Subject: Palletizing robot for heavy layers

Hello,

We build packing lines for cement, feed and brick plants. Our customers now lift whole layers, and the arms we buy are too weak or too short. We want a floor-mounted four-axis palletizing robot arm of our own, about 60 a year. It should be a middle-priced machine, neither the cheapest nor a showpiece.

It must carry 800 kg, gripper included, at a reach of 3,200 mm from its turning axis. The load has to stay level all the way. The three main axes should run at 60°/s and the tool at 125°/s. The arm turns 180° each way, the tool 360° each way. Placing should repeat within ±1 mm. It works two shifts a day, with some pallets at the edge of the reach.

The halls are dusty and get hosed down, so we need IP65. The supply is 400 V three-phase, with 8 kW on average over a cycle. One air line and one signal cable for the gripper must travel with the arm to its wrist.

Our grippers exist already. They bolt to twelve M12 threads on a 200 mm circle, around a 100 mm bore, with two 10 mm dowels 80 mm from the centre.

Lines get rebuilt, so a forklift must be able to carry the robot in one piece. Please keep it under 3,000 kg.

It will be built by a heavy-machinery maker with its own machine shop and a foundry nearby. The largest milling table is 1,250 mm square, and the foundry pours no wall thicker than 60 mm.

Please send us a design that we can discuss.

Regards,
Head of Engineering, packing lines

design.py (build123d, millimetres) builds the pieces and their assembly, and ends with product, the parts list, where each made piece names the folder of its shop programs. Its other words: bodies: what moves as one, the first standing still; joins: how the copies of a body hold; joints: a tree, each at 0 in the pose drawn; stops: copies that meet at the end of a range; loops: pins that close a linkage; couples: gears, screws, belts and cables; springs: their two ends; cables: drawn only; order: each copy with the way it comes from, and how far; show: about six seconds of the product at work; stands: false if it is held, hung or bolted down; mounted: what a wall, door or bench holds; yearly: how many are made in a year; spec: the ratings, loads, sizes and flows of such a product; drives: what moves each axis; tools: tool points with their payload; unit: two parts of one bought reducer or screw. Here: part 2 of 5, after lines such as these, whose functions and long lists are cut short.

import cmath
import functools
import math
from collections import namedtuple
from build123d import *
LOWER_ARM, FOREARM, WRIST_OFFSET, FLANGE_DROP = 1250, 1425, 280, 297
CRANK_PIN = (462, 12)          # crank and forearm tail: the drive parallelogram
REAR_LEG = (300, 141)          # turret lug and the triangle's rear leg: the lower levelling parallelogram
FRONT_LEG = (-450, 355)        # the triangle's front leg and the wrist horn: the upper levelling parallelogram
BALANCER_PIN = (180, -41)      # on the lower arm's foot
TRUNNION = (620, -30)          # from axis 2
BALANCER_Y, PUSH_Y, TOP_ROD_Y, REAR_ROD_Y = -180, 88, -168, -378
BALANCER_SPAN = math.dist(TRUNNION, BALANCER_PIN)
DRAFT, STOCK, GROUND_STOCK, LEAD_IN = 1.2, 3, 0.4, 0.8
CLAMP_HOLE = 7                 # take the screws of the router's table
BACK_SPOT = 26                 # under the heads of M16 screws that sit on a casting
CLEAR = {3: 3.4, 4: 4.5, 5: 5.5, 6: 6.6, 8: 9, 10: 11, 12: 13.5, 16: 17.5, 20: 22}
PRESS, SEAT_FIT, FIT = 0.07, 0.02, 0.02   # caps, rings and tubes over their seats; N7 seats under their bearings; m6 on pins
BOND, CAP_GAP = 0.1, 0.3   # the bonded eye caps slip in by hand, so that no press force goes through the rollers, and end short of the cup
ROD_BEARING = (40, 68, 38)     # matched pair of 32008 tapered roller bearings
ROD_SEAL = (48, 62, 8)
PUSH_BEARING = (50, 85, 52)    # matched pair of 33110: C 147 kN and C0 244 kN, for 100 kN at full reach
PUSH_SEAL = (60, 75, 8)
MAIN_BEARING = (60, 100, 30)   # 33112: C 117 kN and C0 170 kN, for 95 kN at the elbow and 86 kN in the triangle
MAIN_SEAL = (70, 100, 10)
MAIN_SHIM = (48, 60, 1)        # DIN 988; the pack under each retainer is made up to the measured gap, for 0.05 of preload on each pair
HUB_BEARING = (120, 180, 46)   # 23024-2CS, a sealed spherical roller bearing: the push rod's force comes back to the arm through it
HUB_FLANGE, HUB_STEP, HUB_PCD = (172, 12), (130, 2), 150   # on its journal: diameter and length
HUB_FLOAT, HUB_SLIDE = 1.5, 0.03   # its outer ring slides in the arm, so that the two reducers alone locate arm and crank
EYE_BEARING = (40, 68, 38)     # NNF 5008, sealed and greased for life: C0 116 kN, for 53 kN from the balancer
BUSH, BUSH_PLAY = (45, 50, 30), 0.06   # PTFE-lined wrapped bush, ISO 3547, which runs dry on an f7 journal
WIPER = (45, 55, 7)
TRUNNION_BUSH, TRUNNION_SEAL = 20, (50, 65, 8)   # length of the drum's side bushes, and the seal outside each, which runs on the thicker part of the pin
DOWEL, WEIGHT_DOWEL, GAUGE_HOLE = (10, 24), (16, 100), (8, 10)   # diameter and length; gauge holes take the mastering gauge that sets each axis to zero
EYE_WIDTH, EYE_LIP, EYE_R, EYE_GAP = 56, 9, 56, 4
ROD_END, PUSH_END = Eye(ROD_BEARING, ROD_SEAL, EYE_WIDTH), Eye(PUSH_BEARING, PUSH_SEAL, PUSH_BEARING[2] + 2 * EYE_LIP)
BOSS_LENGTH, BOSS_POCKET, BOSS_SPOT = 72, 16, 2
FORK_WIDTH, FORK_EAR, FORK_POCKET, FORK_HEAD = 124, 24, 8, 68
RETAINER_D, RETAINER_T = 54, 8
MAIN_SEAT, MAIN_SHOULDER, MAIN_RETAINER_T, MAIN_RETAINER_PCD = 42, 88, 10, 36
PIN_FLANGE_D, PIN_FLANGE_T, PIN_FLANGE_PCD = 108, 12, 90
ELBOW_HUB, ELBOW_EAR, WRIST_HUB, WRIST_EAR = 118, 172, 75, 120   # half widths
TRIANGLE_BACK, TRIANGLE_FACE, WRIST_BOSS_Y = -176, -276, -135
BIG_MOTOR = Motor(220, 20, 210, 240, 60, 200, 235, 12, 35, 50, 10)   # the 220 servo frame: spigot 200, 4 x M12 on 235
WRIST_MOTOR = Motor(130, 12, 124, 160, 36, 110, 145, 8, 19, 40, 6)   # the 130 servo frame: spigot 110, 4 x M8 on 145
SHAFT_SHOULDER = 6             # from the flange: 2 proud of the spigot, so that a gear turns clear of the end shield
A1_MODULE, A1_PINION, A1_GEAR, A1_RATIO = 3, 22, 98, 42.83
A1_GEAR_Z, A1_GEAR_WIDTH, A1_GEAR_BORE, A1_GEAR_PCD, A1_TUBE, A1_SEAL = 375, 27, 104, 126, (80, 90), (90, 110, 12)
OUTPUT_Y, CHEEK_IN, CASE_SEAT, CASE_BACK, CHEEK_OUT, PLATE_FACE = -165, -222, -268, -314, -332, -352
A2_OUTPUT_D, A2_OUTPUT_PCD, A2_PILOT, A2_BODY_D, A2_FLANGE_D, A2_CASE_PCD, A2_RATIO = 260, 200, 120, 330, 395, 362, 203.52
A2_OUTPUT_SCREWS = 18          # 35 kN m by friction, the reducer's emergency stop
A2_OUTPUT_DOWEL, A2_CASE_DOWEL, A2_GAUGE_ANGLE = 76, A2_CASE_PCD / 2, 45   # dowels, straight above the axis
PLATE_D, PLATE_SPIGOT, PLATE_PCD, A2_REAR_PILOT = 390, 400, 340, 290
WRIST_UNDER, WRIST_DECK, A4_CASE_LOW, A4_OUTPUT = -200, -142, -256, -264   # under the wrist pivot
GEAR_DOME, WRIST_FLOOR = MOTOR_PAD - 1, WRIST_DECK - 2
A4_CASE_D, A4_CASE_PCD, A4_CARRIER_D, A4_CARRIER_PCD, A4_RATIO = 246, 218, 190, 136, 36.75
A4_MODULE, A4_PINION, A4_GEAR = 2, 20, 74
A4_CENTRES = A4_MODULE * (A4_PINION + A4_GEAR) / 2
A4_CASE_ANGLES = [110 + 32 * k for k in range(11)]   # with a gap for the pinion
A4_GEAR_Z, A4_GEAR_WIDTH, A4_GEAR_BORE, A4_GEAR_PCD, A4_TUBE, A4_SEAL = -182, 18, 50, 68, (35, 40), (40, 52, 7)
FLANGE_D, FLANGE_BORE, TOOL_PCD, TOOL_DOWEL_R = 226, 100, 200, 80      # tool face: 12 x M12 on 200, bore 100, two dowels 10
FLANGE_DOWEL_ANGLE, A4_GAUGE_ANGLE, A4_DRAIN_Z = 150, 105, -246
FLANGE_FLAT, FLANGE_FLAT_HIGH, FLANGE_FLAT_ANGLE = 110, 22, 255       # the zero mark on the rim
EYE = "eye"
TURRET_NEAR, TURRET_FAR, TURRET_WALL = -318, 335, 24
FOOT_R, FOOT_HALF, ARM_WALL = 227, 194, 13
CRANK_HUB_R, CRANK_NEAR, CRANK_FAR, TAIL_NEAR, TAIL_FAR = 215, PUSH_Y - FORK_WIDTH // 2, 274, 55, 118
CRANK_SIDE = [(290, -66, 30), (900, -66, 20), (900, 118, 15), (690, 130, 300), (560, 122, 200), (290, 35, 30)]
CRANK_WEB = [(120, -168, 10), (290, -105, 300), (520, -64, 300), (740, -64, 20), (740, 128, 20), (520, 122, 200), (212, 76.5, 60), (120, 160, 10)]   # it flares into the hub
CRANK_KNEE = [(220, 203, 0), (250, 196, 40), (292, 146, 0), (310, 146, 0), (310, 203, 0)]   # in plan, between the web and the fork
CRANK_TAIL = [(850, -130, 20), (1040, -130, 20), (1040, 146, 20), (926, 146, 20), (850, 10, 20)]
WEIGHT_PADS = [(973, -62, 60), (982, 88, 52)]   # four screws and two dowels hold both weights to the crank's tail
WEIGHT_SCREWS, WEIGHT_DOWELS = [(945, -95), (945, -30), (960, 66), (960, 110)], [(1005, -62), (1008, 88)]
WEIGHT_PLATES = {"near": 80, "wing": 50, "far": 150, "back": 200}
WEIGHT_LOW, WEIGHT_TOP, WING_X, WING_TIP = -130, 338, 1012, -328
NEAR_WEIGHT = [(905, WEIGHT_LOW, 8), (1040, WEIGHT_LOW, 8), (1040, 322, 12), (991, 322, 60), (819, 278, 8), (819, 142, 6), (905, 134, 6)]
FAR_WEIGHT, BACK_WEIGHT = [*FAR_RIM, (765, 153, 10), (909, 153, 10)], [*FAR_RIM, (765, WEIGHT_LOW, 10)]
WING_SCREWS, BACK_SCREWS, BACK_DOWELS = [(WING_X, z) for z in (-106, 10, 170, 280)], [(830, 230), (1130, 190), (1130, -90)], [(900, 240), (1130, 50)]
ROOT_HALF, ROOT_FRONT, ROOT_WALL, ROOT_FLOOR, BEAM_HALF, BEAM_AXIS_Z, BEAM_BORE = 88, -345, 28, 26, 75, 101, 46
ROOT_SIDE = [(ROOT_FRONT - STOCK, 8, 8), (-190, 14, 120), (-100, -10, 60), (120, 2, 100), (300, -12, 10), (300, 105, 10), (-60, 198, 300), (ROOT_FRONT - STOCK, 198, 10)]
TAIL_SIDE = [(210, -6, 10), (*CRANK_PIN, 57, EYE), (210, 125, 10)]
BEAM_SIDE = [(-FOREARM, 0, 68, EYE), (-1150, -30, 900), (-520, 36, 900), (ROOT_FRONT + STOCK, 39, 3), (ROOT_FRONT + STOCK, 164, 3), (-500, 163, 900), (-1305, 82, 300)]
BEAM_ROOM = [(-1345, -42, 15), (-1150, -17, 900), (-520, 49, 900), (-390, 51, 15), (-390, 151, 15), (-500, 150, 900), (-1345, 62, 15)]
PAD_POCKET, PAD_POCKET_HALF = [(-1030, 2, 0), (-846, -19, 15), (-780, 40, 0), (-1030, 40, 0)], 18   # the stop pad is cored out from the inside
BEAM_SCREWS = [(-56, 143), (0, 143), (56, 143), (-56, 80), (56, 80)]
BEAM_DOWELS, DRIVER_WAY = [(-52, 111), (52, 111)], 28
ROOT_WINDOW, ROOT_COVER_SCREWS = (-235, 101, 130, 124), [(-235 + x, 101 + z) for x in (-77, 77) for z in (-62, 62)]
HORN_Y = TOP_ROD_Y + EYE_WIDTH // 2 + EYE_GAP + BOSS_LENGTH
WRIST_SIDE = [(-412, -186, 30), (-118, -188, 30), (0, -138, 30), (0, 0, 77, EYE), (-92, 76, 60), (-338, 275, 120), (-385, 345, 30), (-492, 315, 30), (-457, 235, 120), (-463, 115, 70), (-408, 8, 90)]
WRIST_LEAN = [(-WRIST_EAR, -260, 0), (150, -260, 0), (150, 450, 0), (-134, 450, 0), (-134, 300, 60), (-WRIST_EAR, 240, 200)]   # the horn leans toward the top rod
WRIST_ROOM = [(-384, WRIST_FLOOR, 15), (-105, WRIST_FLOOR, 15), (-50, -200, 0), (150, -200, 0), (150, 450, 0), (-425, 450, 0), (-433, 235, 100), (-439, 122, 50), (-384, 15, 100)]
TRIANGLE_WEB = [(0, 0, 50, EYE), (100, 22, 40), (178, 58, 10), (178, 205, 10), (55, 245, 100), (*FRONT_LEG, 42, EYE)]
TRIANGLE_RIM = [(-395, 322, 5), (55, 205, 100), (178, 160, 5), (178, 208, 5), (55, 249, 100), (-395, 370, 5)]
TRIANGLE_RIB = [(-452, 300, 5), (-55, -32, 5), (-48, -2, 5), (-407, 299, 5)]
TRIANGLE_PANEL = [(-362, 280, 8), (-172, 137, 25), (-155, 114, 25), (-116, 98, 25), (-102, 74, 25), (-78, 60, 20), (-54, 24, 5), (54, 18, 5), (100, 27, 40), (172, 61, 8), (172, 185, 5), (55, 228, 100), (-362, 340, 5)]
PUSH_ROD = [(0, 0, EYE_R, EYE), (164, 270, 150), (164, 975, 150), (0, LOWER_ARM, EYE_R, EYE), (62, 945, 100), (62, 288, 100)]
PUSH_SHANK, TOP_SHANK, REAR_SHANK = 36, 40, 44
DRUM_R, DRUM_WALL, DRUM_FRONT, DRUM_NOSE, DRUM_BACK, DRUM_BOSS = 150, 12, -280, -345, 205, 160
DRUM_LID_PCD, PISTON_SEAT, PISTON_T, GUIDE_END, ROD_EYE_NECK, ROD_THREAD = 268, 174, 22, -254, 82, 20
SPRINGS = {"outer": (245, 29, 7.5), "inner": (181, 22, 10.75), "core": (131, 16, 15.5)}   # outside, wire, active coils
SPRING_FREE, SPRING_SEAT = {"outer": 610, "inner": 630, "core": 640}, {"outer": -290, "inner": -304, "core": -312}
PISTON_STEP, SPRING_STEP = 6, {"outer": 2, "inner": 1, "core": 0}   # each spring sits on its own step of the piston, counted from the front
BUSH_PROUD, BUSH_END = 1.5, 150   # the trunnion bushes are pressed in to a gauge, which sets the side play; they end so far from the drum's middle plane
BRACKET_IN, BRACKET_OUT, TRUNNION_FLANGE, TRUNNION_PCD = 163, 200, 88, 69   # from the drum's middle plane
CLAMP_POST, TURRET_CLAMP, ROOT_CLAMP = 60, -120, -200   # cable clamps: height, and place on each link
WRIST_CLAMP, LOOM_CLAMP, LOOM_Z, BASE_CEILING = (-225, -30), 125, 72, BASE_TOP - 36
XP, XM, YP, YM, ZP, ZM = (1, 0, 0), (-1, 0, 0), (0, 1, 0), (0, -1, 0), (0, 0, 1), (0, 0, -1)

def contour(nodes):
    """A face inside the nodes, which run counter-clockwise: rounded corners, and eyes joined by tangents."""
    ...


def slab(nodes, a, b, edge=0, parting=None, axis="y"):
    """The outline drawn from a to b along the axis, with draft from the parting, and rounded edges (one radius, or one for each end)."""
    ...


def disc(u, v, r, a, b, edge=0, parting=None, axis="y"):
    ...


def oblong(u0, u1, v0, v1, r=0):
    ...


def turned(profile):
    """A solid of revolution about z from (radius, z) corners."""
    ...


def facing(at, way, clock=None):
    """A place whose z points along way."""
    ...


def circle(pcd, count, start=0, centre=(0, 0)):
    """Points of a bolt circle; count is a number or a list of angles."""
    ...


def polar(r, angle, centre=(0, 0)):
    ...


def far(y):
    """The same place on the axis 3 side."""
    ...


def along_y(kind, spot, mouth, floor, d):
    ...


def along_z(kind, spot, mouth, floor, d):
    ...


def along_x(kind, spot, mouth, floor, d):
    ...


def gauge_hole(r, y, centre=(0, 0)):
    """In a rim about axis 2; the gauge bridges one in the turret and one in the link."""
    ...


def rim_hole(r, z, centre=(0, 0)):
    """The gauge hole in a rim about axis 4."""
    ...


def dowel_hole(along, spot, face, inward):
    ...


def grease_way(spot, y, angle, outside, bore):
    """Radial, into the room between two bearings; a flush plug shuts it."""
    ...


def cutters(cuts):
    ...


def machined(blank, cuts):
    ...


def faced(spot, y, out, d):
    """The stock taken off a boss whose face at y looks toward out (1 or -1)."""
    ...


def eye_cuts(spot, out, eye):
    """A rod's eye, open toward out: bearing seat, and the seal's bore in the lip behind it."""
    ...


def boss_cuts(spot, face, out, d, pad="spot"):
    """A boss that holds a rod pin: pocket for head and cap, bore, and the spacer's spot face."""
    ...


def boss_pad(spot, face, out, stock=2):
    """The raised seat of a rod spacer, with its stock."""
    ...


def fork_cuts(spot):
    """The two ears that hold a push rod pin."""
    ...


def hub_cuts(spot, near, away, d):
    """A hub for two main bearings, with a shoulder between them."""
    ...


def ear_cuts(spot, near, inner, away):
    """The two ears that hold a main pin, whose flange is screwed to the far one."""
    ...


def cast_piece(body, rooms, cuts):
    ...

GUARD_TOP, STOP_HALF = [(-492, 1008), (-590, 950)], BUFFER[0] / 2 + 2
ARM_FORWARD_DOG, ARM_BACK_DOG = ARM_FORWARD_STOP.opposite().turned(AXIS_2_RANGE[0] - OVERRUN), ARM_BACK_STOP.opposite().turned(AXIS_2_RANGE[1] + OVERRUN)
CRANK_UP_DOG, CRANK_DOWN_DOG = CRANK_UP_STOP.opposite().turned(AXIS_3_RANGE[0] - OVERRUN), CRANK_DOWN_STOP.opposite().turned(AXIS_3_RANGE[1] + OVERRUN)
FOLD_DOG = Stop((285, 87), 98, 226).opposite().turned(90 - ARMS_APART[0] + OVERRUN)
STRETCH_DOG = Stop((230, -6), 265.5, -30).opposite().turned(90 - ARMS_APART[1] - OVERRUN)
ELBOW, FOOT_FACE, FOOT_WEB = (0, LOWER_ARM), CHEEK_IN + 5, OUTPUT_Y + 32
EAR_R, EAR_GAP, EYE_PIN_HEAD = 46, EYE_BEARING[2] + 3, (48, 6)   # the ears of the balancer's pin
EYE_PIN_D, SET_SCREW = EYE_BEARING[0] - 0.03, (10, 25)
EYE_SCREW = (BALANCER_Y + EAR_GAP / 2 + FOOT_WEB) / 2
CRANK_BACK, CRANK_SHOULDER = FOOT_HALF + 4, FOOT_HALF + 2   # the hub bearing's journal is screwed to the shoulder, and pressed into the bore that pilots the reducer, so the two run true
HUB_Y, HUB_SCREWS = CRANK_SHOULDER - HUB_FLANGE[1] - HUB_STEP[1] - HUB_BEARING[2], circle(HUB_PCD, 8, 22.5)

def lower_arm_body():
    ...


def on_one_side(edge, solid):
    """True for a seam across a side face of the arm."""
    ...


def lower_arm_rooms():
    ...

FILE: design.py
LOWER_ARM_CUTS = [
    along_y("bore", (0, 0), OUTPUT_Y - STOCK - 1, OUTPUT_Y, A2_OUTPUT_D + 2), along_y("seat", (0, 0), OUTPUT_Y, OUTPUT_Y + 8, A2_PILOT),
    along_y("seat", (0, 0), FOOT_HALF, HUB_Y - HUB_FLOAT, HUB_BEARING[1] + HUB_SLIDE), *ear_cuts(ELBOW, -ELBOW_EAR, ELBOW_HUB + 4, ELBOW_EAR),
    along_y("honed", BALANCER_PIN, FOOT_FACE, FOOT_WEB + 1, EYE_BEARING[0]), along_x("tap through", (EYE_SCREW, BALANCER_PIN[1]), BALANCER_PIN[0] + EAR_R + 1, BALANCER_PIN[0] + EYE_BEARING[0] / 2 - 1, 10),
    dowel_hole(along_y, (0, A2_OUTPUT_DOWEL), OUTPUT_Y, 1), gauge_hole(212, FOOT_FACE + 12),
    ARM_FORWARD_DOG.thread(), ARM_BACK_DOG.thread(), FOLD_DOG.thread(), STRETCH_DOG.thread(ELBOW),
    *[along_y("tap through", p, OUTPUT_Y, FOOT_WEB + 1, 16) for p in circle(A2_OUTPUT_PCD, A2_OUTPUT_SCREWS, 90)],
    *[along_y("clamp", (-48, LOWER_ARM - 62), side * (ELBOW_EAR + 1), side * (ELBOW_HUB + 2), CLAMP_HOLE) for side in (-1, 1)],
    along_y("clamp", (0, -185), FOOT_FACE - 1, -175, CLAMP_HOLE), along_y("clamp", (0, -185), FOOT_HALF + 1, 175, CLAMP_HOLE)]


def make_lower_arm():
    return cast_piece(lower_arm_body(), lower_arm_rooms(), LOWER_ARM_CUTS)


# ---------------------------------------------------------------- crank and counterweights, about axis 2
WEIGHT_NEAR, WEIGHT_SEAT = TAIL_NEAR - WEIGHT_PLATES["near"], TAIL_FAR + WEIGHT_PLATES["far"]
WEIGHT_FAR, WING_FRONT = WEIGHT_SEAT + WEIGHT_PLATES["back"], WING_X - WEIGHT_PLATES["wing"] / 2
WING = oblong(WING_TIP, WEIGHT_NEAR, WEIGHT_LOW + 2, 320, 5)


def crank_body():
    with BuildPart() as crank:
        add(disc(0, 0, CRANK_HUB_R, CRANK_BACK, far(FOOT_FACE), 5, CRANK_BACK + 10))
        add(disc(0, 0, HUB_FLANGE[0] / 2, CRANK_SHOULDER - STOCK, CRANK_BACK + 1, 0, CRANK_BACK))
        add(slab(CRANK_WEB, CRANK_BACK + 2, CRANK_FAR, 5, CRANK_BACK + 10))
        add(slab(CRANK_SIDE, CRANK_NEAR + 6, CRANK_BACK + 6, (6, 0), CRANK_BACK + 10))
        add(slab(CRANK_KNEE, -60, 30, axis="z"))
        add(disc(*CRANK_PIN, 58, CRANK_NEAR, CRANK_NEAR + 10, (2, 0), CRANK_BACK))
        add(slab(CRANK_TAIL, TAIL_NEAR + 4, TAIL_FAR - 4, 0, CRANK_BACK))
        add([disc(x, z, r - 3, TAIL_NEAR - STOCK, TAIL_FAR + STOCK, 0, CRANK_BACK) for x, z, r in WEIGHT_PADS])
        dog = [CRANK_DOWN_DOG.corner(-STOP_HALF), CRANK_DOWN_DOG.corner(STOP_HALF), CRANK_UP_DOG.corner(-STOP_HALF), CRANK_UP_DOG.corner(STOP_HALF)]
        add(slab(dog, CRANK_FAR - 6, TURRET_FAR - TURRET_WALL - 3))
        add(slab([(190, -56, 0), *dog[:3], (330, -56, 0)], CRANK_FAR - 44, CRANK_FAR - 5))
    return crank.part


def crank_rooms():
    slot = slab([(250, -49, 0), (856, -49, 30), (930, 60, 0), (930, 200, 0), (250, 200, 0)], CRANK_NEAR + FORK_EAR, CRANK_NEAR + FORK_WIDTH - FORK_EAR)
    return [slot, slab([(312, -44, 20), (720, -44, 20), (720, 104, 20), (560, 98, 100), (312, 20, 20)], CRANK_NEAR + FORK_WIDTH, 300),
            slab(oblong(755, 920, -100, 150), CRANK_NEAR + FORK_WIDTH, 300),
            *[slab([(TRUNNION[0] - 47, low, corner), (TRUNNION[0] + 47, low, corner), (*TRUNNION, 47, EYE)], 0, end) for low, corner, end in ((-100, 0, 140), (-55, 8, 300))],   # ways for the far trunnion pin and the driver of its screws
            disc(0, 0, A2_OUTPUT_D / 2 + 2, far(OUTPUT_Y) + STOCK, 300), disc(-16, 0, 162, far(OUTPUT_Y) + 12, 300, (8, 0))]


CRANK_CUTS = [
    along_y("bore", (0, 0), far(OUTPUT_Y) + STOCK + 1, far(OUTPUT_Y), A2_OUTPUT_D + 2), along_y("seat", (0, 0), far(OUTPUT_Y), CRANK_SHOULDER - STOCK - 0.5, A2_PILOT),
    faced((0, 0), CRANK_SHOULDER, -1, HUB_FLANGE[0] + 6), *[along_y("tap", p, CRANK_SHOULDER, CRANK_SHOULDER + 15, 8) for p in HUB_SCREWS], *fork_cuts(CRANK_PIN),
    *[faced((x, z), y, out, 2 * r + 6) for x, z, r in WEIGHT_PADS for y, out in ((TAIL_NEAR, -1), (TAIL_FAR, 1))],
    dowel_hole(along_y, (0, A2_OUTPUT_DOWEL), far(OUTPUT_Y), -1), gauge_hole(CRANK_HUB_R, far(FOOT_FACE + 14)),
    *[along_y("tap through", p, far(OUTPUT_Y), CRANK_BACK - 1, 16) for p in circle(A2_OUTPUT_PCD, A2_OUTPUT_SCREWS, 90)],
    *[along_y("drill", p, TAIL_FAR, TAIL_NEAR - 1, CLEAR[20]) for p in WEIGHT_SCREWS], *[along_y("ream", p, TAIL_FAR, TAIL_NEAR - 1, WEIGHT_DOWEL[0]) for p in WEIGHT_DOWELS],
    *[along_y("clamp", (0, z), CRANK_BACK - 1, far(OUTPUT_Y) + 13, CLAMP_HOLE) for z in (-148, 148)], along_y("clamp", (875, -110), TAIL_NEAR - STOCK - 1, TAIL_FAR + STOCK + 1, CLAMP_HOLE)]


def make_crank():
    return cast_piece(crank_body(), crank_rooms(), CRANK_CUTS)


def weight_dowels(places, face, inward, depth):
    return [along_y("ream", p, face, face + inward * depth, WEIGHT_DOWEL[0]) for p in places]


def lifting_thread(y, top):
    return along_z("tap", (WING_X, y), top, top - 35, 20)


NEAR_WEIGHT_CUTS = [*weight_dowels(WEIGHT_DOWELS, TAIL_NEAR, -1, 22), *[along_y("tap", p, TAIL_NEAR, TAIL_NEAR - 52, 20) for p in WEIGHT_SCREWS], *[along_y("sunk", p, TAIL_NEAR, WEIGHT_NEAR - 1, 12) for p in WING_SCREWS]]
WING_CUTS = [*[along_y("tap", p, WEIGHT_NEAR, WEIGHT_NEAR - 26, 12) for p in WING_SCREWS], lifting_thread(WEIGHT_NEAR - 35, WING[2][1])]
FAR_WEIGHT_CUTS = [*weight_dowels(WEIGHT_DOWELS, TAIL_FAR, 1, 22), *weight_dowels(BACK_DOWELS, WEIGHT_SEAT, -1, 52), *[along_y("drill", p, WEIGHT_SEAT, TAIL_FAR - 1, CLEAR[20]) for p in WEIGHT_SCREWS],
                   *[along_y("tap", p, WEIGHT_SEAT, WEIGHT_SEAT - 65, 20) for p in BACK_SCREWS], lifting_thread((TAIL_FAR + WEIGHT_SEAT) / 2, WEIGHT_TOP)]
BACK_WEIGHT_CUTS = [*weight_dowels(BACK_DOWELS, WEIGHT_SEAT, 1, 52), *[along_y("drill", p, WEIGHT_SEAT, WEIGHT_SEAT + 24, 33) for p in WEIGHT_SCREWS],
                    *[along_y("drill", p, WEIGHT_FAR, WEIGHT_SEAT - 1, CLEAR[20]) for p in BACK_SCREWS], lifting_thread((WEIGHT_SEAT + WEIGHT_FAR) / 2, WEIGHT_TOP)]


def make_near_weight():
    return machined(slab(NEAR_WEIGHT, WEIGHT_NEAR, TAIL_NEAR), NEAR_WEIGHT_CUTS)


def make_weight_wing():
    return machined(slab(WING, WING_FRONT, WING_FRONT + WEIGHT_PLATES["wing"], axis="x"), WING_CUTS)


def make_far_weight():
    return machined(slab(FAR_WEIGHT, TAIL_FAR, WEIGHT_SEAT), FAR_WEIGHT_CUTS)


def make_back_weight():
    return machined(slab(BACK_WEIGHT, WEIGHT_SEAT, WEIGHT_FAR), BACK_WEIGHT_CUTS)


# ---------------------------------------------------------------- forearm, about the elbow: two castings, since the router's table is 1250 square
def forearm_root_body():
    with BuildPart() as root:
        add(slab(ROOT_SIDE, -ROOT_HALF, ROOT_HALF, 7, 0))
        add(disc(0, 0, 88, -ROOT_HALF - 2, ROOT_HALF + 2, 4, 0))
        add(disc(0, 0, 72, -ELBOW_HUB - STOCK, ELBOW_HUB + STOCK, 0, 0))
        add(slab(TAIL_SIDE, CRANK_NEAR, CRANK_NEAR + FORK_WIDTH, 4, PUSH_Y))
        add(slab(oblong(-306, -278, -3, 20, 3), -ROOT_HALF + 1, ROOT_HALF - 1, 0, 0))               # stop rib
        add(slab(oblong(-260, -194, 54, 110, 6), -ROOT_HALF - 5, -ROOT_HALF + 2, (2, 0), 0))        # bracket pad
    return root.part


def forearm_root_rooms():
    x, z, w, h = ROOT_WINDOW
    with BuildPart() as inside:
        add(slab([(ROOT_FRONT + ROOT_WALL, ROOT_FLOOR, 12), (-100, ROOT_FLOOR, 12), (120, 20, 100), (282, 8, 12), (282, 91, 12), (-70, 182, 280), (ROOT_FRONT + ROOT_WALL, 182, 12)], 16 - ROOT_HALF, ROOT_HALF - 16))
        add(disc(0, 0, 64, -100, 100), mode=Mode.SUBTRACT)
    return [inside.part, slab(oblong(x - w / 2, x + w / 2, z - h / 2, z + h / 2, 14), 60, 120), disc(0, BEAM_AXIS_Z, BEAM_BORE / 2, -380, -300, axis="x"),
            slab(oblong(100, 165, -55, 10, 20), -40, 40, axis="z"), slab(oblong(345, 560, -80, 140), CRANK_NEAR + FORK_EAR, CRANK_NEAR + FORK_WIDTH - FORK_EAR),
            slab([(232, 14, 10), (315, 4, 10), (315, 80, 10), (232, 94, 10)], CRANK_NEAR + FORK_EAR, CRANK_NEAR + FORK_WIDTH - FORK_EAR),
            disc(0, 0, MAIN_SHOULDER / 2, -140, 140), *[disc(*p, DRIVER_WAY / 2, ROOT_FRONT + ROOT_WALL, 540, axis="x") for p in BEAM_SCREWS],   # straight ways to the beam's screws
            *[slab(oblong(60, 190, y - DRIVER_WAY / 2 - 1, y + DRIVER_WAY / 2 + 1, 8), 105, 200, axis="z") for y, _ in BEAM_SCREWS[:3]]]


BEAM_SEAT, ELBOW_GREASE = ROOT_FRONT + ROOT_WALL - 2, grease_way((0, 0), 0, 270, 88, MAIN_SHOULDER)

ROOT_CUTS = [
    *hub_cuts((0, 0), -ELBOW_HUB, ELBOW_HUB, 150), *fork_cuts(CRANK_PIN),
    *[c for p in BEAM_SCREWS for c in (along_x("pilot", p, ROOT_FRONT - STOCK - 1, ROOT_FRONT + ROOT_WALL + 1, CLEAR[16]), along_x("back", p, ROOT_FRONT + ROOT_WALL + 1, BEAM_SEAT, BACK_SPOT))], ELBOW_GREASE,
    *[along_x("clamp", p, *ends, CLAMP_HOLE) for p in ((-32, 76), (14, 72)) for ends in ((ROOT_FRONT - STOCK - 1, ROOT_FRONT + ROOT_WALL + 1), (301, 280))],
    *[along_x("ream", p, ROOT_FRONT, ROOT_FRONT + 13, 10) for p in BEAM_DOWELS], along_z("tap through", (ROOT_CLAMP, 0), 10, ROOT_FLOOR + 1, 8),
    *[along_y("tap through", p, ROOT_HALF, ROOT_HALF - 17, 6) if p[0] > -300 else along_y("tap", p, ROOT_HALF, ROOT_HALF - 14, 6) for p in ROOT_COVER_SCREWS],
    *[along_y("clamp", p, side * (ROOT_HALF + 1), side * (ROOT_HALF - 18), CLAMP_HOLE) for p in ((-40, 130), (140, 75)) for side in (-1, 1)]]
ROOT_JOINT = (ROOT_FRONT - STOCK - 1, ROOT_FRONT, -10, 210)   # the milled flank: x from, x to, z from, z to


def make_forearm_root():
    return cast_piece(forearm_root_body(), [*forearm_root_rooms(), slab(oblong(*ROOT_JOINT), -100, 100)], ROOT_CUTS)


AT_TOP_RIB, TOP_RIB, RIB_WALL = Pos(-900, 0, 120) * Rot(0, -5.7, 0), (820, 56, 12), 13   # length, width and height; it is cored out from the inside


def lens(length, width, height):
    """A rib that fades out at both ends, along x on z = 0."""
    with BuildPart() as rib:
        with BuildSketch(Plane.XZ):
            with BuildLine():
                ThreePointArc((-length / 2, 0), (0, height), (length / 2, 0))
                Polyline((length / 2, 0), (length / 2, -6), (-length / 2, -6), (-length / 2, 0))
            make_face()
        extrude(amount=width / 2, both=True)
    return rib.part


def forearm_beam_body():
    with BuildPart() as beam:
        add(slab(BEAM_SIDE, -BEAM_HALF + 1, BEAM_HALF - 1, 2.5, 0))
        add(disc(-FOREARM, 0, 64, -WRIST_HUB - STOCK, WRIST_HUB + STOCK, 0, 0))
        add(AT_TOP_RIB * lens(*TOP_RIB))
        for side in (-1, 1):
            add(Pos(-1138, side * (BEAM_HALF - 3), 34) * Rot(0, -6.7, 0) * Rot(-90 * side, 0, 0) * lens(330, 22, 14))
        add(slab([(-1000, -8, 0), (-990, -20, 3), (-842, -38, 10), (-780, 16, 0)], -32, 32, 0, 0))    # stop pad
        add(slab([(-1322, -45, 0), (-1322, -68, 3), (-1250, -62, 3), (-1250, -35, 0)], -46, 46, 0, 0))
        for z in (98, -26):
            add(slab(oblong(-1168, -1142, z - 6, z + 4, 2), -BEAM_HALF - 1, BEAM_HALF + 1, 0, 0))   # cable clip lands
        add(slab([(-500, 44, 0), (-490, 34, 3), (ROOT_FRONT + STOCK, 10, 3), (ROOT_FRONT + STOCK, 50, 0)], -60, 60, 0, 0))   # gusset
    return beam.part


def forearm_beam_rooms():
    length, width, height = TOP_RIB
    groove = AT_TOP_RIB * Pos(0, 0, -RIB_WALL) * lens(length, width - 2 * RIB_WALL, height)
    return [slab(BEAM_ROOM, 14 - BEAM_HALF, BEAM_HALF - 14), slab(PAD_POCKET, -PAD_POCKET_HALF, PAD_POCKET_HALF, 5), groove, disc(0, BEAM_AXIS_Z, BEAM_BORE / 2, -400, -310, axis="x"),
            slab([(-1385, -20, 6), (-1325, -45, 6), (-1335, 45, 6)], 40, 110, axis="z") - disc(-FOREARM, 0, 66, -100, 100), slab(oblong(-1352, -1298, -26, 26, 12), -90, -20, axis="z"), disc(-FOREARM, 0, MAIN_SHOULDER / 2, -100, 100)]


WRIST_GREASE = grease_way((-FOREARM, 0), 0, 180, 68, MAIN_SHOULDER)
BEAM_CUTS = [
    *hub_cuts((-FOREARM, 0), -WRIST_HUB, WRIST_HUB, 134), WRIST_GREASE, *[along_x("tap", p, ROOT_FRONT, ROOT_FRONT - 32, 16) for p in BEAM_SCREWS],
    *[along_x("ream", p, ROOT_FRONT, ROOT_FRONT - 13, 10) for p in BEAM_DOWELS],
    along_y("clamp", (-900, -21), -33, 33, CLAMP_HOLE), *[along_y("clamp", p, side * half, 0, CLAMP_HOLE) for p, half in (((-385, 27), 61), ((-1300, -59), 47)) for side in (-1, 1)]]
BEAM_JOINT = (ROOT_FRONT, ROOT_FRONT + STOCK + 1, 0, 175)


def make_forearm_beam():
    return cast_piece(forearm_beam_body(), [*forearm_beam_rooms(), slab(oblong(*BEAM_JOINT), -100, 100)], BEAM_CUTS)


# ---------------------------------------------------------------- wrist housing, about the wrist pivot
AXIS_4, MOTOR_4 = (-WRIST_OFFSET, 0), (-WRIST_OFFSET, A4_CENTRES)
GREASE_4 = (-WRIST_OFFSET - 48, -42)   # the inlet; the outlet is low in the reducer's case
WRIST_PANEL_SCREWS, WRIST_USER, WRIST_AIR = [(-105, -30), (-105, 20)], (-166, 36), (-152, 76)   # the gripper's lines plug in on the far side


def wrist_body():
    with BuildPart() as wrist:
        add(slab(WRIST_SIDE, -150, WRIST_EAR, (0, 6), -90))
        add(slab(WRIST_LEAN, -560, 120, axis="x"), mode=Mode.INTERSECT)
        fillet([e for e in wrist.edges() if max(e.position_at(t).Y for t in (0, 0.5, 1)) < 1 - WRIST_EAR and not on_one_side(e, wrist.part)], 16)
        add(facing((0, -WRIST_EAR + 1, 0), YM) * turned([(0, -18), (163, -18), (163, 0), (113, 16), (0, 16)]) & slab(WRIST_SIDE, -150, -100, 0, -90) & slab(oblong(-200, 100, -200, 200), -150, -100))
        add(boss_pad(FRONT_LEG, HORN_Y, 1))
        add(disc(*FRONT_LEG, 70, HORN_Y - BOSS_LENGTH, HORN_Y + STOCK, (3, 0), -90))
        for z in (94, 155):
            add(slab(oblong(-348, -279, z - 16, z + 16, 15), -WRIST_EAR - 3, -WRIST_EAR + 2, (1.5, 0), -90))   # bracket pads
        add(disc(*AXIS_4, 130, WRIST_UNDER - 6, -179, (0, 8), axis="z"))
        add(disc(*AXIS_4, 119, -190, -168, axis="z"))
        add(disc(*MOTOR_4, 81, -180, WRIST_DECK + STOCK, axis="z"))   # under the motor
        for z in (142, 184):
            for y in (-76, -44):
                add(slab(oblong(y - 12, y + 12, z - 12, z + 12, 8), -468, -445, (3, 0), axis="x"))        # hose clamp pads
        add(disc(-62, -71, 9, -422, -400, (2, 0), axis="x"))
        add(slab(oblong(-10, 108, -172, -98, 10), -415, -400, (3, 0), axis="x"))
    return wrist.part


def wrist_rooms():
    with BuildPart() as inside:
        add(slab(WRIST_ROOM, 22 - WRIST_EAR, 180))
        add(slab([(-158, -220, 0), (160, -220, 0), (160, 120, 0), (-100, 120, 0), (-158, -20, 60)], WRIST_HUB + 4, 190), mode=Mode.SUBTRACT)
        add(disc(*MOTOR_4, 82, -180, WRIST_DECK + STOCK + 1, axis="z"), mode=Mode.SUBTRACT)
        add(disc(*FRONT_LEG, 74, -150, HORN_Y + STOCK + 1), mode=Mode.SUBTRACT)
    return [inside.part, disc(0, 0, 100, -WRIST_HUB - 4, 0), slab([(130, -20, 0), (130, 450, 0), (HORN_Y + STOCK, 450, 0), (HORN_Y + STOCK, 270, 15), (30, 215, 40), (30, 100, 60)], -560, -350, axis="x"),
            disc(*AXIS_4, 82, -230, -158, (0, 4), axis="z"), disc(*MOTOR_4, 25, WRIST_UNDER + 8, -120, axis="z"), disc(*AXIS_4, 22, -170, -120, axis="z")]


WRIST_CUTS = [
    along_z("seat", AXIS_4, WRIST_UNDER - 6, WRIST_UNDER, A4_CASE_D),
    along_z("face", MOTOR_4, WRIST_DECK + STOCK + 2, WRIST_DECK, 167), along_z("seat", MOTOR_4, WRIST_DECK, WRIST_DECK - 5, WRIST_MOTOR.spigot),
    along_z("seat", AXIS_4, WRIST_DECK, WRIST_FLOOR - A4_SEAL[2], A4_SEAL[1]),
    *boss_cuts(FRONT_LEG, HORN_Y, 1, 146), along_y("seat", (0, 0), WRIST_BOSS_Y, -WRIST_EAR + 5, MAIN_BEARING[1]), *ear_cuts((0, 0), -WRIST_EAR + 5, WRIST_HUB + 4, WRIST_EAR),
    *[along_z("tap", p, WRIST_UNDER, WRIST_UNDER + 22, 10) for p in circle(A4_CASE_PCD, A4_CASE_ANGLES, 0, AXIS_4)],
    *[c for p in circle(WRIST_MOTOR.pcd, 4, 45, MOTOR_4) for c in (along_z("tap", p, WRIST_DECK, WRIST_DECK - 16, 8) if p[1] > MOTOR_4[1] else along_z("tap through", p, WRIST_DECK, -160, 8),)],
    along_z("tap through", GREASE_4, WRIST_FLOOR, -160, 10), along_z("tap through", WRIST_CLAMP, WRIST_FLOOR, -160, 8),
    rim_hole(130, WRIST_UNDER + 6, AXIS_4), *[along_y("tap", p, WRIST_EAR, WRIST_EAR - 14, 6) for p in WRIST_PANEL_SCREWS],
    *[along_z("clamp", p, WRIST_FLOOR + 4, -192, CLAMP_HOLE) for p in ((-120, -75), (-120, -45), (-120, -15), (-120, 15), (-120, 45), (-372, 107))], *[along_y("clamp", p, -136, -96, CLAMP_HOLE) for p in ((-386, 300), (-175, 112))]]


def make_wrist_housing():
    return cast_piece(wrist_body(), wrist_rooms(), WRIST_CUTS)


# ---------------------------------------------------------------- elbow triangle, about the elbow
TRIANGLE_FRONT_Y = TOP_ROD_Y - EYE_WIDTH // 2 - EYE_GAP - BOSS_LENGTH
TRIANGLE_REAR_Y = REAR_ROD_Y + EYE_WIDTH // 2 + EYE_GAP + BOSS_LENGTH
TRIANGLE_PARTING = -212
TRIANGLE_SPINE, SPINE_Y = [(40, 10, 10), (178, 62, 5), (178, 196, 5), (0, 90, 10)], -188   # on the back, from the hub to the rear leg


def triangle_body():
    with BuildPart() as triangle:
        add(slab(TRIANGLE_WEB, -232, -202, 3, TRIANGLE_PARTING))
        add(slab(TRIANGLE_PANEL, -240, -204, (3, 0), TRIANGLE_PARTING))
        add(slab(TRIANGLE_RIM, -268, -204, (4, 0), TRIANGLE_PARTING))
        add(slab(TRIANGLE_RIB, -256, -204, (4, 0), TRIANGLE_PARTING))
        add(slab(TRIANGLE_SPINE, -204, SPINE_Y, (0, 3), TRIANGLE_PARTING))
        add(disc(0, 0, 65, TRIANGLE_FACE - STOCK, TRIANGLE_BACK + STOCK, 0, TRIANGLE_PARTING))
        add(disc(0, 0, 100, -198, TRIANGLE_BACK - 2, 3, TRIANGLE_PARTING))
        add(disc(*FRONT_LEG, 62, TRIANGLE_FRONT_Y - STOCK, TRIANGLE_FRONT_Y + BOSS_LENGTH, (0, 3), TRIANGLE_PARTING))
        add(disc(*REAR_LEG, 60, TRIANGLE_REAR_Y - BOSS_LENGTH, TRIANGLE_REAR_Y + STOCK, (4, 0), TRIANGLE_PARTING))
        add([boss_pad(FRONT_LEG, TRIANGLE_FRONT_Y, -1), boss_pad(REAR_LEG, TRIANGLE_REAR_Y, 1)])
        for sections in (((174, -238, SPINE_Y - 1, 58, 200), (292, -322, -266, 88, 180)), ((60, -267, -206, 204, 246), (280, -326, -278, 136, 190))):   # the rear leg is cranked outward
            for x, y0, y1, z0, z1 in sections:
                add(Plane.YZ.offset(x) * contour(oblong(y0, y1, z0, z1, 5)))
            loft(ruled=True)
    return triangle.part


TRIANGLE_GREASE = grease_way((0, 0), (TRIANGLE_FACE + TRIANGLE_BACK) / 2, 290, 65, MAIN_SHOULDER)
TRIANGLE_CUTS = [*hub_cuts((0, 0), TRIANGLE_FACE, TRIANGLE_BACK, 136), TRIANGLE_GREASE, *boss_cuts(FRONT_LEG, TRIANGLE_FRONT_Y, -1, 130), *boss_cuts(REAR_LEG, TRIANGLE_REAR_Y, 1, 84),
                 *[along_y("clamp", p, -241, SPINE_Y + 1, CLAMP_HOLE) for p in ((-335, 285), (-120, 150), (135, 75))]]


def triangle_rooms():
    return [disc(0, 0, MAIN_SHOULDER / 2, -290, -150), disc(*REAR_LEG, 45, TRIANGLE_REAR_Y + STOCK, -200)]


def make_elbow_triangle():
    return cast_piece(triangle_body(), triangle_rooms(), TRIANGLE_CUTS)


# ---------------------------------------------------------------- rods, about their first eye, with y = 0 in the middle
def rod_eye_boss(spot, out, eye=ROD_END):
    back = -out * eye.width / 2
    return disc(*spot, EYE_R + 1, back, out * (eye.width / 2 + STOCK), (3, 0), 0) - disc(*spot, eye.seal[1] / 2 + 1.5, back - out, back + out, 0, back - out)


TOP_ROD_ENDS, UPRIGHT_ENDS = [((0, 0), 1), ((-FOREARM, 0), -1)], [((0, 0), 1), ((0, LOWER_ARM), -1)]
PUSH_ROD_ENDS = [((0, 0), 1), ((0, LOWER_ARM), 1)]


def top_rod_body():
    flare = [(-20, 53, 5), (-230, 31, 500), (230 - FOREARM, 31, 500), (20 - FOREARM, 53, 5)]
    with BuildPart() as rod:
        add(slab(flare + [(x, -z, r) for x, z, r in reversed(flare)], -TOP_SHANK / 2, TOP_SHANK / 2, 3, 0))
        add(slab([(-1352, -44, 1), (-1334, -42, 1), (-1178, 29, 1), (-1200, 31, 1)], -TOP_SHANK / 2 - 4, TOP_SHANK / 2 + 4, 0, 0))   # the slanted rib of the front flare
        add([rod_eye_boss(*end) for end in TOP_ROD_ENDS])
    return rod.part


def rear_rod_body():
    with BuildPart() as rod:
        add(slab(oblong(-25, 25, 100, LOWER_ARM - 100, 6), -REAR_SHANK / 2, REAR_SHANK / 2, 4, 0))
        add(slab(oblong(-22, 22, 40, LOWER_ARM - 40, 6), 4 - REAR_SHANK / 2, REAR_SHANK / 2 - 4, 3, 0))
        add([rod_eye_boss(*end) for end in UPRIGHT_ENDS])
    return rod.part


def push_rod_body():
    with BuildPart() as rod:
        add(slab(PUSH_ROD, -PUSH_SHANK / 2, PUSH_SHANK / 2, 4, 0))
        add(disc(70, 1063, 17, -PUSH_SHANK / 2 - 5, PUSH_SHANK / 2 + 5, 2, 0))
        add([rod_eye_boss(*end, PUSH_END) for end in PUSH_ROD_ENDS])
    return rod.part


def rod_cuts(ends, clamps, grease, eye=ROD_END):
    """grease: the side of each eye that its plug is on."""
    return [*[c for (spot, out), side in zip(ends, grease) for c in (*eye_cuts(spot, out, eye), grease_way(spot, 0, side, EYE_R + 1, eye.bearing[1]))], *[along_y("clamp", p, -25, 25, CLAMP_HOLE) for p in clamps]]


TOP_ROD_CUTS = rod_cuts(TOP_ROD_ENDS, [(-85, 0), (85 - FOREARM, 0)], (270, 270))
REAR_ROD_CUTS = rod_cuts(UPRIGHT_ENDS, [(0, 82), (0, LOWER_ARM - 82)], (0, 0))
PUSH_ROD_CUTS = rod_cuts(PUSH_ROD_ENDS, [(32, 80), (32, LOWER_ARM - 80)], (225, 135), PUSH_END)   # its plugs lie between flank and crown, where the eyes bend least


def make_top_rod():
    return cast_piece(top_rod_body(), [], TOP_ROD_CUTS)


def make_rear_rod():
    return cast_piece(rear_rod_body(), [], REAR_ROD_CUTS)


def make_push_rod():
    return cast_piece(push_rod_body(), [], PUSH_ROD_CUTS)


# ---------------------------------------------------------------- balancer drum, about its trunnions; z points to the rear
BUSH_CORE = BUSH[1] / 2 - STOCK - 1   # radius of the cored holes under the three bush seats
DRUM_LUG, DRUM_MOUTH = (24, 32), 250   # the lugs' diameter and length, and the way that they leave for the piston


def drum_body():
    with BuildPart() as drum:
        add(turned([(0, DRUM_NOSE - STOCK), (48, DRUM_NOSE - STOCK), (48, DRUM_NOSE), (DRUM_R, DRUM_FRONT - 12), (DRUM_R, DRUM_BACK + STOCK), (0, DRUM_BACK + STOCK)]))
        add(disc(0, 0, 48, BUSH_PROUD - DRUM_BOSS, DRUM_BOSS - BUSH_PROUD, 3))
    return drum.part


def drum_rooms():
    inner = DRUM_R - DRUM_WALL
    steps = [(SPRINGS[size][0] / 2 + 1.5, SPRING_SEAT[seat]) for size, following in (("core", "inner"), ("inner", "outer")) for seat in (size, following)]
    seats = [(42, SPRING_SEAT["core"]), *steps, (125, SPRING_SEAT["outer"]), (inner, SPRING_SEAT["outer"] + 12)]
    with BuildPart() as inside:
        add(turned([(0, GUIDE_END), (40, GUIDE_END), *seats, (inner, DRUM_BACK + 60), (0, DRUM_BACK + 60)]))
        for p in circle(DRUM_MOUTH + DRUM_LUG[0], 6):   # lugs for the lid's screws
            add(disc(*p, DRUM_LUG[0] / 2, DRUM_BACK - DRUM_LUG[1], DRUM_BACK + 60, 5, axis="z"), mode=Mode.SUBTRACT)
        for side in (-1, 1):
            add(disc(0, 0, 45, side * 125, side * 150), mode=Mode.SUBTRACT)
    return [inside.part, disc(0, 0, BUSH_CORE, DRUM_NOSE - 10, GUIDE_END + 8, axis="z"), disc(0, 0, BUSH_CORE, -DRUM_BOSS, DRUM_BOSS)]


DRUM_CUTS = [along_z("face", (0, 0), DRUM_BACK + STOCK + 1, DRUM_BACK, 2 * DRUM_R + 4), along_z("face", (0, 0), DRUM_NOSE - STOCK - 1, DRUM_NOSE, 100),
             along_z("honed", (0, 0), DRUM_NOSE, DRUM_NOSE + WIPER[2], WIPER[1]),
             along_z("honed", (0, 0), DRUM_NOSE + WIPER[2], GUIDE_END + 1, BUSH[1]),
             *[along_y("seat", (0, 0), side * (DRUM_BOSS - BUSH_PROUD), side * (BUSH_END - BUSH_PROUD), TRUNNION_SEAL[1]) for side in (-1, 1)],
             *[along_y("honed", (0, 0), side * (BUSH_END - BUSH_PROUD), side * 124, BUSH[1]) for side in (-1, 1)],
             *[along_z("tap", p, DRUM_BACK, DRUM_BACK - 19, 8) for p in circle(DRUM_LID_PCD, 6)]]


def make_balancer_drum():
    return cast_piece(drum_body(), drum_rooms(), DRUM_CUTS)


# ================================================================ turned pieces: steps of (diameter, length) from z = start, outside and inside
Lathe = namedtuple("Lathe", "start outside inside cuts", defaults=((), ()))
CHAMFER = 0.6                  # lead-in on every edge


def stepped(start, steps, sign):
    """Corners of a stepped outside (sign 1) or bore (-1), with a chamfer on each edge that stands out. A step's third value is its stock for grinding."""
    points, z = [], start
    for k, (d, length, *stock) in enumerate(steps):
        r, edge = d / 2 + sign * sum(stock), CHAMFER + sum(stock)
        before, after = k == 0 or sign * (d - steps[k - 1][0]) > 3 * CHAMFER, k == len(steps) - 1 or sign * (d - steps[k + 1][0]) > 3 * CHAMFER
        points += [(r - sign * edge, z), (r, z + edge)] if before and d else [(r, z)]
        z += length
        points += [(r, z - edge), (r - sign * edge, z)] if after and d else [(r, z)]
    return points


def lathe_piece(shape):
    length = sum(step[1] for step in shape.outside)
    profile = stepped(shape.start, shape.outside, 1) + stepped(shape.start, shape.inside or [(0, length)], -1)[::-1]
    with BuildPart() as piece:
        add(turned(profile))
        if shape.cuts:
            add(cutters(shape.cuts), mode=Mode.SUBTRACT)
    return piece.part


def cap(d, thick, seat, deep, fit=PRESS):
    """Pressed or bonded into a seat; z = 0 is the face that it lies on. The groove under its rim takes two levers."""
    return Lathe(-deep, [(seat + fit, deep), (d - 6, 1.5), (d, thick - 1.5)], [(seat - 10, deep), (0, thick)])


def sleeve(bore, d, length):
    return Lathe(0, [(d, length)], [(bore, length)])


def retainer(d, thick, screw, spots=((0, 0),)):
    return Lathe(0, [(d, thick)], (), [along_z("sunk", p, thick, -1, screw) for p in spots])


def main_pin(body, length):
    end = body + length
    return Lathe(-PIN_FLANGE_T, [(PIN_FLANGE_D, PIN_FLANGE_T), (MAIN_SEAL[0] + FIT, body), (MAIN_BEARING[0] + FIT, length)], (),
                 [*[along_z("drill", p, -PIN_FLANGE_T, 1, CLEAR[8]) for p in circle(PIN_FLANGE_PCD, 4, 45)], *[along_z("tap", p, end, end - 18, 8) for p in circle(MAIN_RETAINER_PCD, 3)]])


SEAL_ROOM = MAIN_SEAT - MAIN_BEARING[2]                              # from a hub's face to its bearing
ELBOW_RING, WRIST_RING = ELBOW_HUB - SEAL_ROOM, WRIST_HUB - SEAL_ROOM   # outer faces of the inner rings
ROD_PIN_END = BOSS_LENGTH - BOSS_POCKET + EYE_GAP + EYE_LIP + ROD_BEARING[2]
FORK_BODY = (FORK_WIDTH - PUSH_BEARING[2]) // 2 - FORK_POCKET
PLATE_T, PLATE_GREASE = CASE_BACK - PLATE_FACE, [(128, -25), (60, -122)]
FLANGE_T, FLANGE_PILOT = FLANGE_DROP + A4_OUTPUT, 90
TOOL_DOWELS, FLANGE_DOWEL = circle(2 * TOOL_DOWEL_R, [30, 270]), polar(A4_CARRIER_PCD / 2, FLANGE_DOWEL_ANGLE)
FLANGE_SCREWS = circle(A4_CARRIER_PCD, [a + k for a in (90, 210, 330) for k in (-20, 0, 20)])
SPRING_BORE = {size: outside - 2 * wire for size, (outside, wire, _) in SPRINGS.items()}
PISTON_ROD_LENGTH = round(BALANCER_SPAN - ROD_EYE_NECK + PISTON_SEAT - 22)

TURNED = {
    "Eye cap": cap(78, 4, ROD_BEARING[1], EYE_LIP - CAP_GAP, -BOND),
    "Lug cap": cap(100, 6, ROD_BEARING[1], EYE_LIP),
    "Triangle cap": cap(122, 6, ROD_BEARING[1], EYE_LIP),
    "Elbow cap": cap(126, 6, MAIN_BEARING[1], SEAL_ROOM),
    "Wrist cap": cap(154, 8, MAIN_BEARING[1], 16),
    "Trunnion cap": cap(142, 6, TRUNNION_FLANGE + 7, 3.5),
    "Rod pin": Lathe(-8, [(RETAINER_D, 8), (ROD_BEARING[0] + FIT, ROD_PIN_END - 1)], (), [along_z("tap", (0, 0), ROD_PIN_END - 1, ROD_PIN_END - 27, 12)]),
    "Rod spacer": sleeve(ROD_BEARING[0] + 0.1, ROD_SEAL[0], EYE_GAP - BOSS_SPOT + EYE_LIP),
    "Retainer": retainer(RETAINER_D, RETAINER_T, 12),
    "Fork pin": Lathe(-8, [(FORK_HEAD, 8), (PUSH_SEAL[0] + FIT, FORK_BODY), (PUSH_BEARING[0] + FIT, PUSH_BEARING[2] + FORK_BODY - 1)], (),
                      [along_z("tap", (0, 0), 2 * FORK_BODY + PUSH_BEARING[2] - 1, 2 * FORK_BODY + PUSH_BEARING[2] - 27, 12), along_z("drill", (0, 0), -8, -2, 8)]),
    "Fork sleeve": sleeve(PUSH_BEARING[0] + 0.1, PUSH_SEAL[0] - 0.04, FORK_BODY),
    "Fork retainer": retainer(FORK_HEAD, RETAINER_T, 12),
    "Seal ring": sleeve(PUSH_SEAL[1], PUSH_BEARING[1] + PRESS, EYE_LIP),
    "Elbow pin": main_pin(ELBOW_EAR - STOCK - ELBOW_RING, ELBOW_RING - TRIANGLE_FACE - SEAL_ROOM - MAIN_SHIM[2]),
    "Wrist pin": main_pin(WRIST_EAR - STOCK - WRIST_RING, WRIST_RING + WRIST_EAR - MAIN_SHIM[2]),
    "Elbow sleeve": sleeve(MAIN_BEARING[0] + 0.1, MAIN_SEAL[0] - 0.04, SEAL_ROOM - TRIANGLE_BACK - ELBOW_RING),
    "Wrist sleeve": sleeve(MAIN_BEARING[0] + 0.1, MAIN_SEAL[0] - 0.04, WRIST_EAR - WRIST_RING),
    "Main retainer": retainer(76, MAIN_RETAINER_T, 8, circle(MAIN_RETAINER_PCD, 3)),
    "Trunnion pin": Lathe(-10, [(TRUNNION_FLANGE, 10), (BUSH[1] + FIT, BRACKET_OUT - 14 - BUSH_END - 0.2), (BUSH[0] + 0.02 - BUSH_PLAY, TRUNNION_BUSH + 2)], (), [along_z("sunk", p, -10, 1, 8) for p in circle(TRUNNION_PCD, 3)]),
    "Hub journal": Lathe(HUB_Y - CRANK_SHOULDER, [(HUB_BEARING[0] + FIT, HUB_BEARING[2]), HUB_STEP, HUB_FLANGE, (A2_PILOT + PRESS, far(OUTPUT_Y) - CRANK_SHOULDER - 9)], (),
                         [along_z("sunk", p, -HUB_FLANGE[1], 1, 8) for p in HUB_SCREWS]),
    "Eye pin": Lathe(-EYE_PIN_HEAD[1], [EYE_PIN_HEAD, (EYE_PIN_D, FOOT_WEB - FOOT_FACE - 1)], (), [along_z("tap", (0, 0), -EYE_PIN_HEAD[1], 14, 12)]),
    "Piston rod": Lathe(0, [(BUSH[0] - 0.1, PISTON_ROD_LENGTH)], (), [along_z("tap", (0, 0), 0, 32, ROD_THREAD), along_z("tap", (0, 0), PISTON_ROD_LENGTH, PISTON_ROD_LENGTH - 36, ROD_THREAD)]),
    "Piston": Lathe(-22, [(SPRING_BORE["core"] - 3, 22), (SPRING_BORE["inner"] - 3, PISTON_STEP), (SPRING_BORE["outer"] - 3, PISTON_STEP), (246, PISTON_T - 2 * PISTON_STEP)], [(CLEAR[20], 28), (34, PISTON_T - 6)]),
    "Motor plate": Lathe(0, [(PLATE_SPIGOT - 2, CASE_BACK - CHEEK_OUT), (PLATE_D, CHEEK_OUT - PLATE_FACE)], [(A2_REAR_PILOT, 4), (70, PLATE_T - 9), (BIG_MOTOR.spigot, 5)],
                         [*[along_z("sunk", p, PLATE_T, -1, 12) for p in circle(PLATE_PCD, 6)], *[along_z("tap", p, PLATE_T, PLATE_T - 22, 12) for p in circle(BIG_MOTOR.pcd, 4, 45)],
                          *[along_z("tap through", p, PLATE_T, 3, 10) for p in PLATE_GREASE]]),
    "Tool flange": Lathe(0, [(FLANGE_D, FLANGE_T - 8), (FLANGE_D - 8, 8)], [(FLANGE_BORE, FLANGE_T - 6), (FLANGE_PILOT, 6)],
                         [*[along_z("tap", p, 0, 18, 12) for p in circle(TOOL_PCD, 12)], *[along_z("ream", p, 0, FLANGE_T + 1, 10) for p in TOOL_DOWELS], dowel_hole(along_z, FLANGE_DOWEL, FLANGE_T, -1), rim_hole(FLANGE_D / 2, 12),
                          *[c for p in FLANGE_SCREWS for c in (along_z("flat", p, 0, 12, 18), along_z("drill", p, 12, FLANGE_T + 1, CLEAR[10]))]]),
    "Base cable tube": Lathe(0, [(A1_TUBE[1] + PRESS + FIT, 50), (A1_TUBE[1] + 3, 196), (A1_TUBE[1], 34)], [(A1_TUBE[0], 280)]),
    "Wrist cable tube": Lathe(0, [(A4_TUBE[1] + PRESS + FIT, 24), (A4_TUBE[1] + 2.5, 80), (A4_TUBE[1], 24)], [(A4_TUBE[0], 128)]),
    "Pinion washer": retainer(28, 5, 6),
}


def make_eye_cap(): return lathe_piece(TURNED["Eye cap"])
def make_lug_cap(): return lathe_piece(TURNED["Lug cap"])
def make_triangle_cap(): return lathe_piece(TURNED["Triangle cap"])
def make_elbow_cap(): return lathe_piece(TURNED["Elbow cap"])
def make_wrist_cap(): return lathe_piece(TURNED["Wrist cap"])
def make_trunnion_cap(): return lathe_piece(TURNED["Trunnion cap"])
def make_rod_pin(): return lathe_piece(TURNED["Rod pin"])
def make_rod_spacer(): return lathe_piece(TURNED["Rod spacer"])
def make_retainer(): return lathe_piece(TURNED["Retainer"])
def make_fork_pin(): return lathe_piece(TURNED["Fork pin"])
def make_fork_sleeve(): return lathe_piece(TURNED["Fork sleeve"])
def make_fork_retainer(): return lathe_piece(TURNED["Fork retainer"])
def make_seal_ring(): return lathe_piece(TURNED["Seal ring"])
def make_elbow_pin(): return lathe_piece(TURNED["Elbow pin"])
def make_wrist_pin(): return lathe_piece(TURNED["Wrist pin"])
def make_elbow_sleeve(): return lathe_piece(TURNED["Elbow sleeve"])
def make_wrist_sleeve(): return lathe_piece(TURNED["Wrist sleeve"])
def make_main_retainer(): return lathe_piece(TURNED["Main retainer"])
def make_trunnion_pin(): return lathe_piece(TURNED["Trunnion pin"])
def make_hub_journal(): return lathe_piece(TURNED["Hub journal"])
def make_eye_pin(): return lathe_piece(TURNED["Eye pin"])
def make_piston_rod(): return lathe_piece(TURNED["Piston rod"])
def make_piston(): return lathe_piece(TURNED["Piston"])
def make_motor_plate(): return lathe_piece(TURNED["Motor plate"])
def make_base_cable_tube(): return lathe_piece(TURNED["Base cable tube"])
def make_wrist_cable_tube(): return lathe_piece(TURNED["Wrist cable tube"])
def make_pinion_washer(): return lathe_piece(TURNED["Pinion washer"])

def make_tool_flange():
    with BuildPart() as flange:
        add(lathe_piece(TURNED["Tool flange"]))
        add(Rot(0, 0, FLANGE_FLAT_ANGLE) * slab(oblong(FLANGE_FLAT, FLANGE_D, -60, 60), 0, FLANGE_FLAT_HIGH, axis="z"), mode=Mode.SUBTRACT)
    return flange.part


# ---------------------------------------------------------------- gears
Gear = namedtuple("Gear", "module teeth width blank key", defaults=(None,))
BACKLASH = 0.12


def centre_gear(module, teeth, width, bore, pcd, screw):
    cuts = [along_z("sunk", p, width, -1, screw) for p in circle(pcd, 6)]
    return Gear(module, teeth, width, Lathe(0, [(module * (teeth + 2), width)], [(bore, width)], cuts))


def pinion(module, teeth, width, hub, motor):
    """The keyway lies under the tooth on +x."""
    length = motor.shaft_length + 1 - SHAFT_SHOULDER
    return Gear(module, teeth, width, Lathe(0, [(module * (teeth + 2), width), (hub, length - width)], [(motor.shaft, length)]), (motor.key, motor.shaft / 2 + 3))


GEARS = {"Base gear": centre_gear(A1_MODULE, A1_GEAR, A1_GEAR_WIDTH, A1_GEAR_BORE, A1_GEAR_PCD, 8), "Base pinion": pinion(A1_MODULE, A1_PINION, A1_GEAR_WIDTH + 3, 50, BIG_MOTOR),
         "Wrist gear": centre_gear(A4_MODULE, A4_GEAR, A4_GEAR_WIDTH, A4_GEAR_BORE, A4_GEAR_PCD, 6), "Wrist pinion": pinion(A4_MODULE, A4_PINION, A4_GEAR_WIDTH + 2, 30, WRIST_MOTOR)}


def gear_piece(gear):
    """Involute teeth at 20 degrees, with a tooth on +x."""
    m, z = gear.module, gear.teeth
    pitch, root, tip = m * z / 2, m * z / 2 - 1.25 * m, m * z / 2 + m + 0.3
    base, involute = pitch * math.cos(math.radians(20)), lambda a: math.tan(a) - a
    half_gap = lambda r: math.pi / z - (math.pi * m / 2 - BACKLASH) / (2 * pitch) - involute(math.radians(20)) + involute(math.acos(min(base / r, 1)))
    spot = lambda r, side: (r * math.cos(half_gap(r)), side * r * math.sin(half_gap(r)))
    low = max(base, root + 0.01 * m)
    with BuildSketch() as gap:
        with BuildLine():
            for side in (-1, 1):
                Spline(*[spot(low + (tip - low) * k / 4, side) for k in range(5)])
            Polyline(spot(low, -1), spot(root, -1), spot(root, 1), spot(low, 1))
            Line(spot(tip, -1), spot(tip, 1))
        make_face()
    with BuildPart() as piece:
        add(lathe_piece(gear.blank))
        with BuildSketch():
            with PolarLocations(0, z, 180 / z):
                add(gap.sketch)
        extrude(amount=gear.width, mode=Mode.SUBTRACT)
        if gear.key:
            Box(gear.key[1], gear.key[0], 200, align=(Align.MIN, Align.CENTER, Align.CENTER), mode=Mode.SUBTRACT)
    return piece.part


def make_base_gear(): return gear_piece(GEARS["Base gear"])
def make_base_pinion(): return gear_piece(GEARS["Base pinion"])
def make_wrist_gear(): return gear_piece(GEARS["Wrist gear"])
def make_wrist_pinion(): return gear_piece(GEARS["Wrist pinion"])


# ---------------------------------------------------------------- the balancer's rod eye
ROD_EYE_T, ROD_EYE = 34, [(0, 0, 46, EYE), (56, -24, 30), (ROD_EYE_NECK, -24, 3), (ROD_EYE_NECK, 24, 3), (56, 24, 30)]
ROD_EYE_CUTS = [along_z("seat", (0, 0), ROD_EYE_T, -1, EYE_BEARING[1] - SEAT_FIT), along_x("tap", (0, ROD_EYE_T / 2), ROD_EYE_NECK, ROD_EYE_NECK - 32, ROD_THREAD)]


def make_rod_eye():
    return machined(slab(ROD_EYE, 0, ROD_EYE_T, axis="z"), ROD_EYE_CUTS)


# ================================================================ sheet pieces: outline, thickness, windows, round holes (u, v, d), tapped holes (u, v, M, pitch)
Flat = namedtuple("Flat", "outline thick windows holes taps", defaults=((), (), ()))
DUCT_WINDOW = oblong(-68, 68, 48, 104, 12)
MAIN_PLUGS, USER_PLUG = [(-48, 125), (22, 125)], (62, 235)           # the panel
AIR_PORTS = [(-66, 228), (-34, 228), (-2, 228), (-50, 258), (-18, 258)]
PLUG_SCREWS, PLUG_WINDOW = [(u, v) for u in (-16, 16) for v in (-51.5, 51.5)], (35, 86)   # size 16B heavy-duty connector
BOARD_AT, BATTERY_AT = (430, 255), (430, 150)                        # on the box's far wall
LID_PLUGS = [(0, v) for v in (-70, 0, 70)]   # two jack screws hold the springs while a key, through the middle, screws the rod into its eye
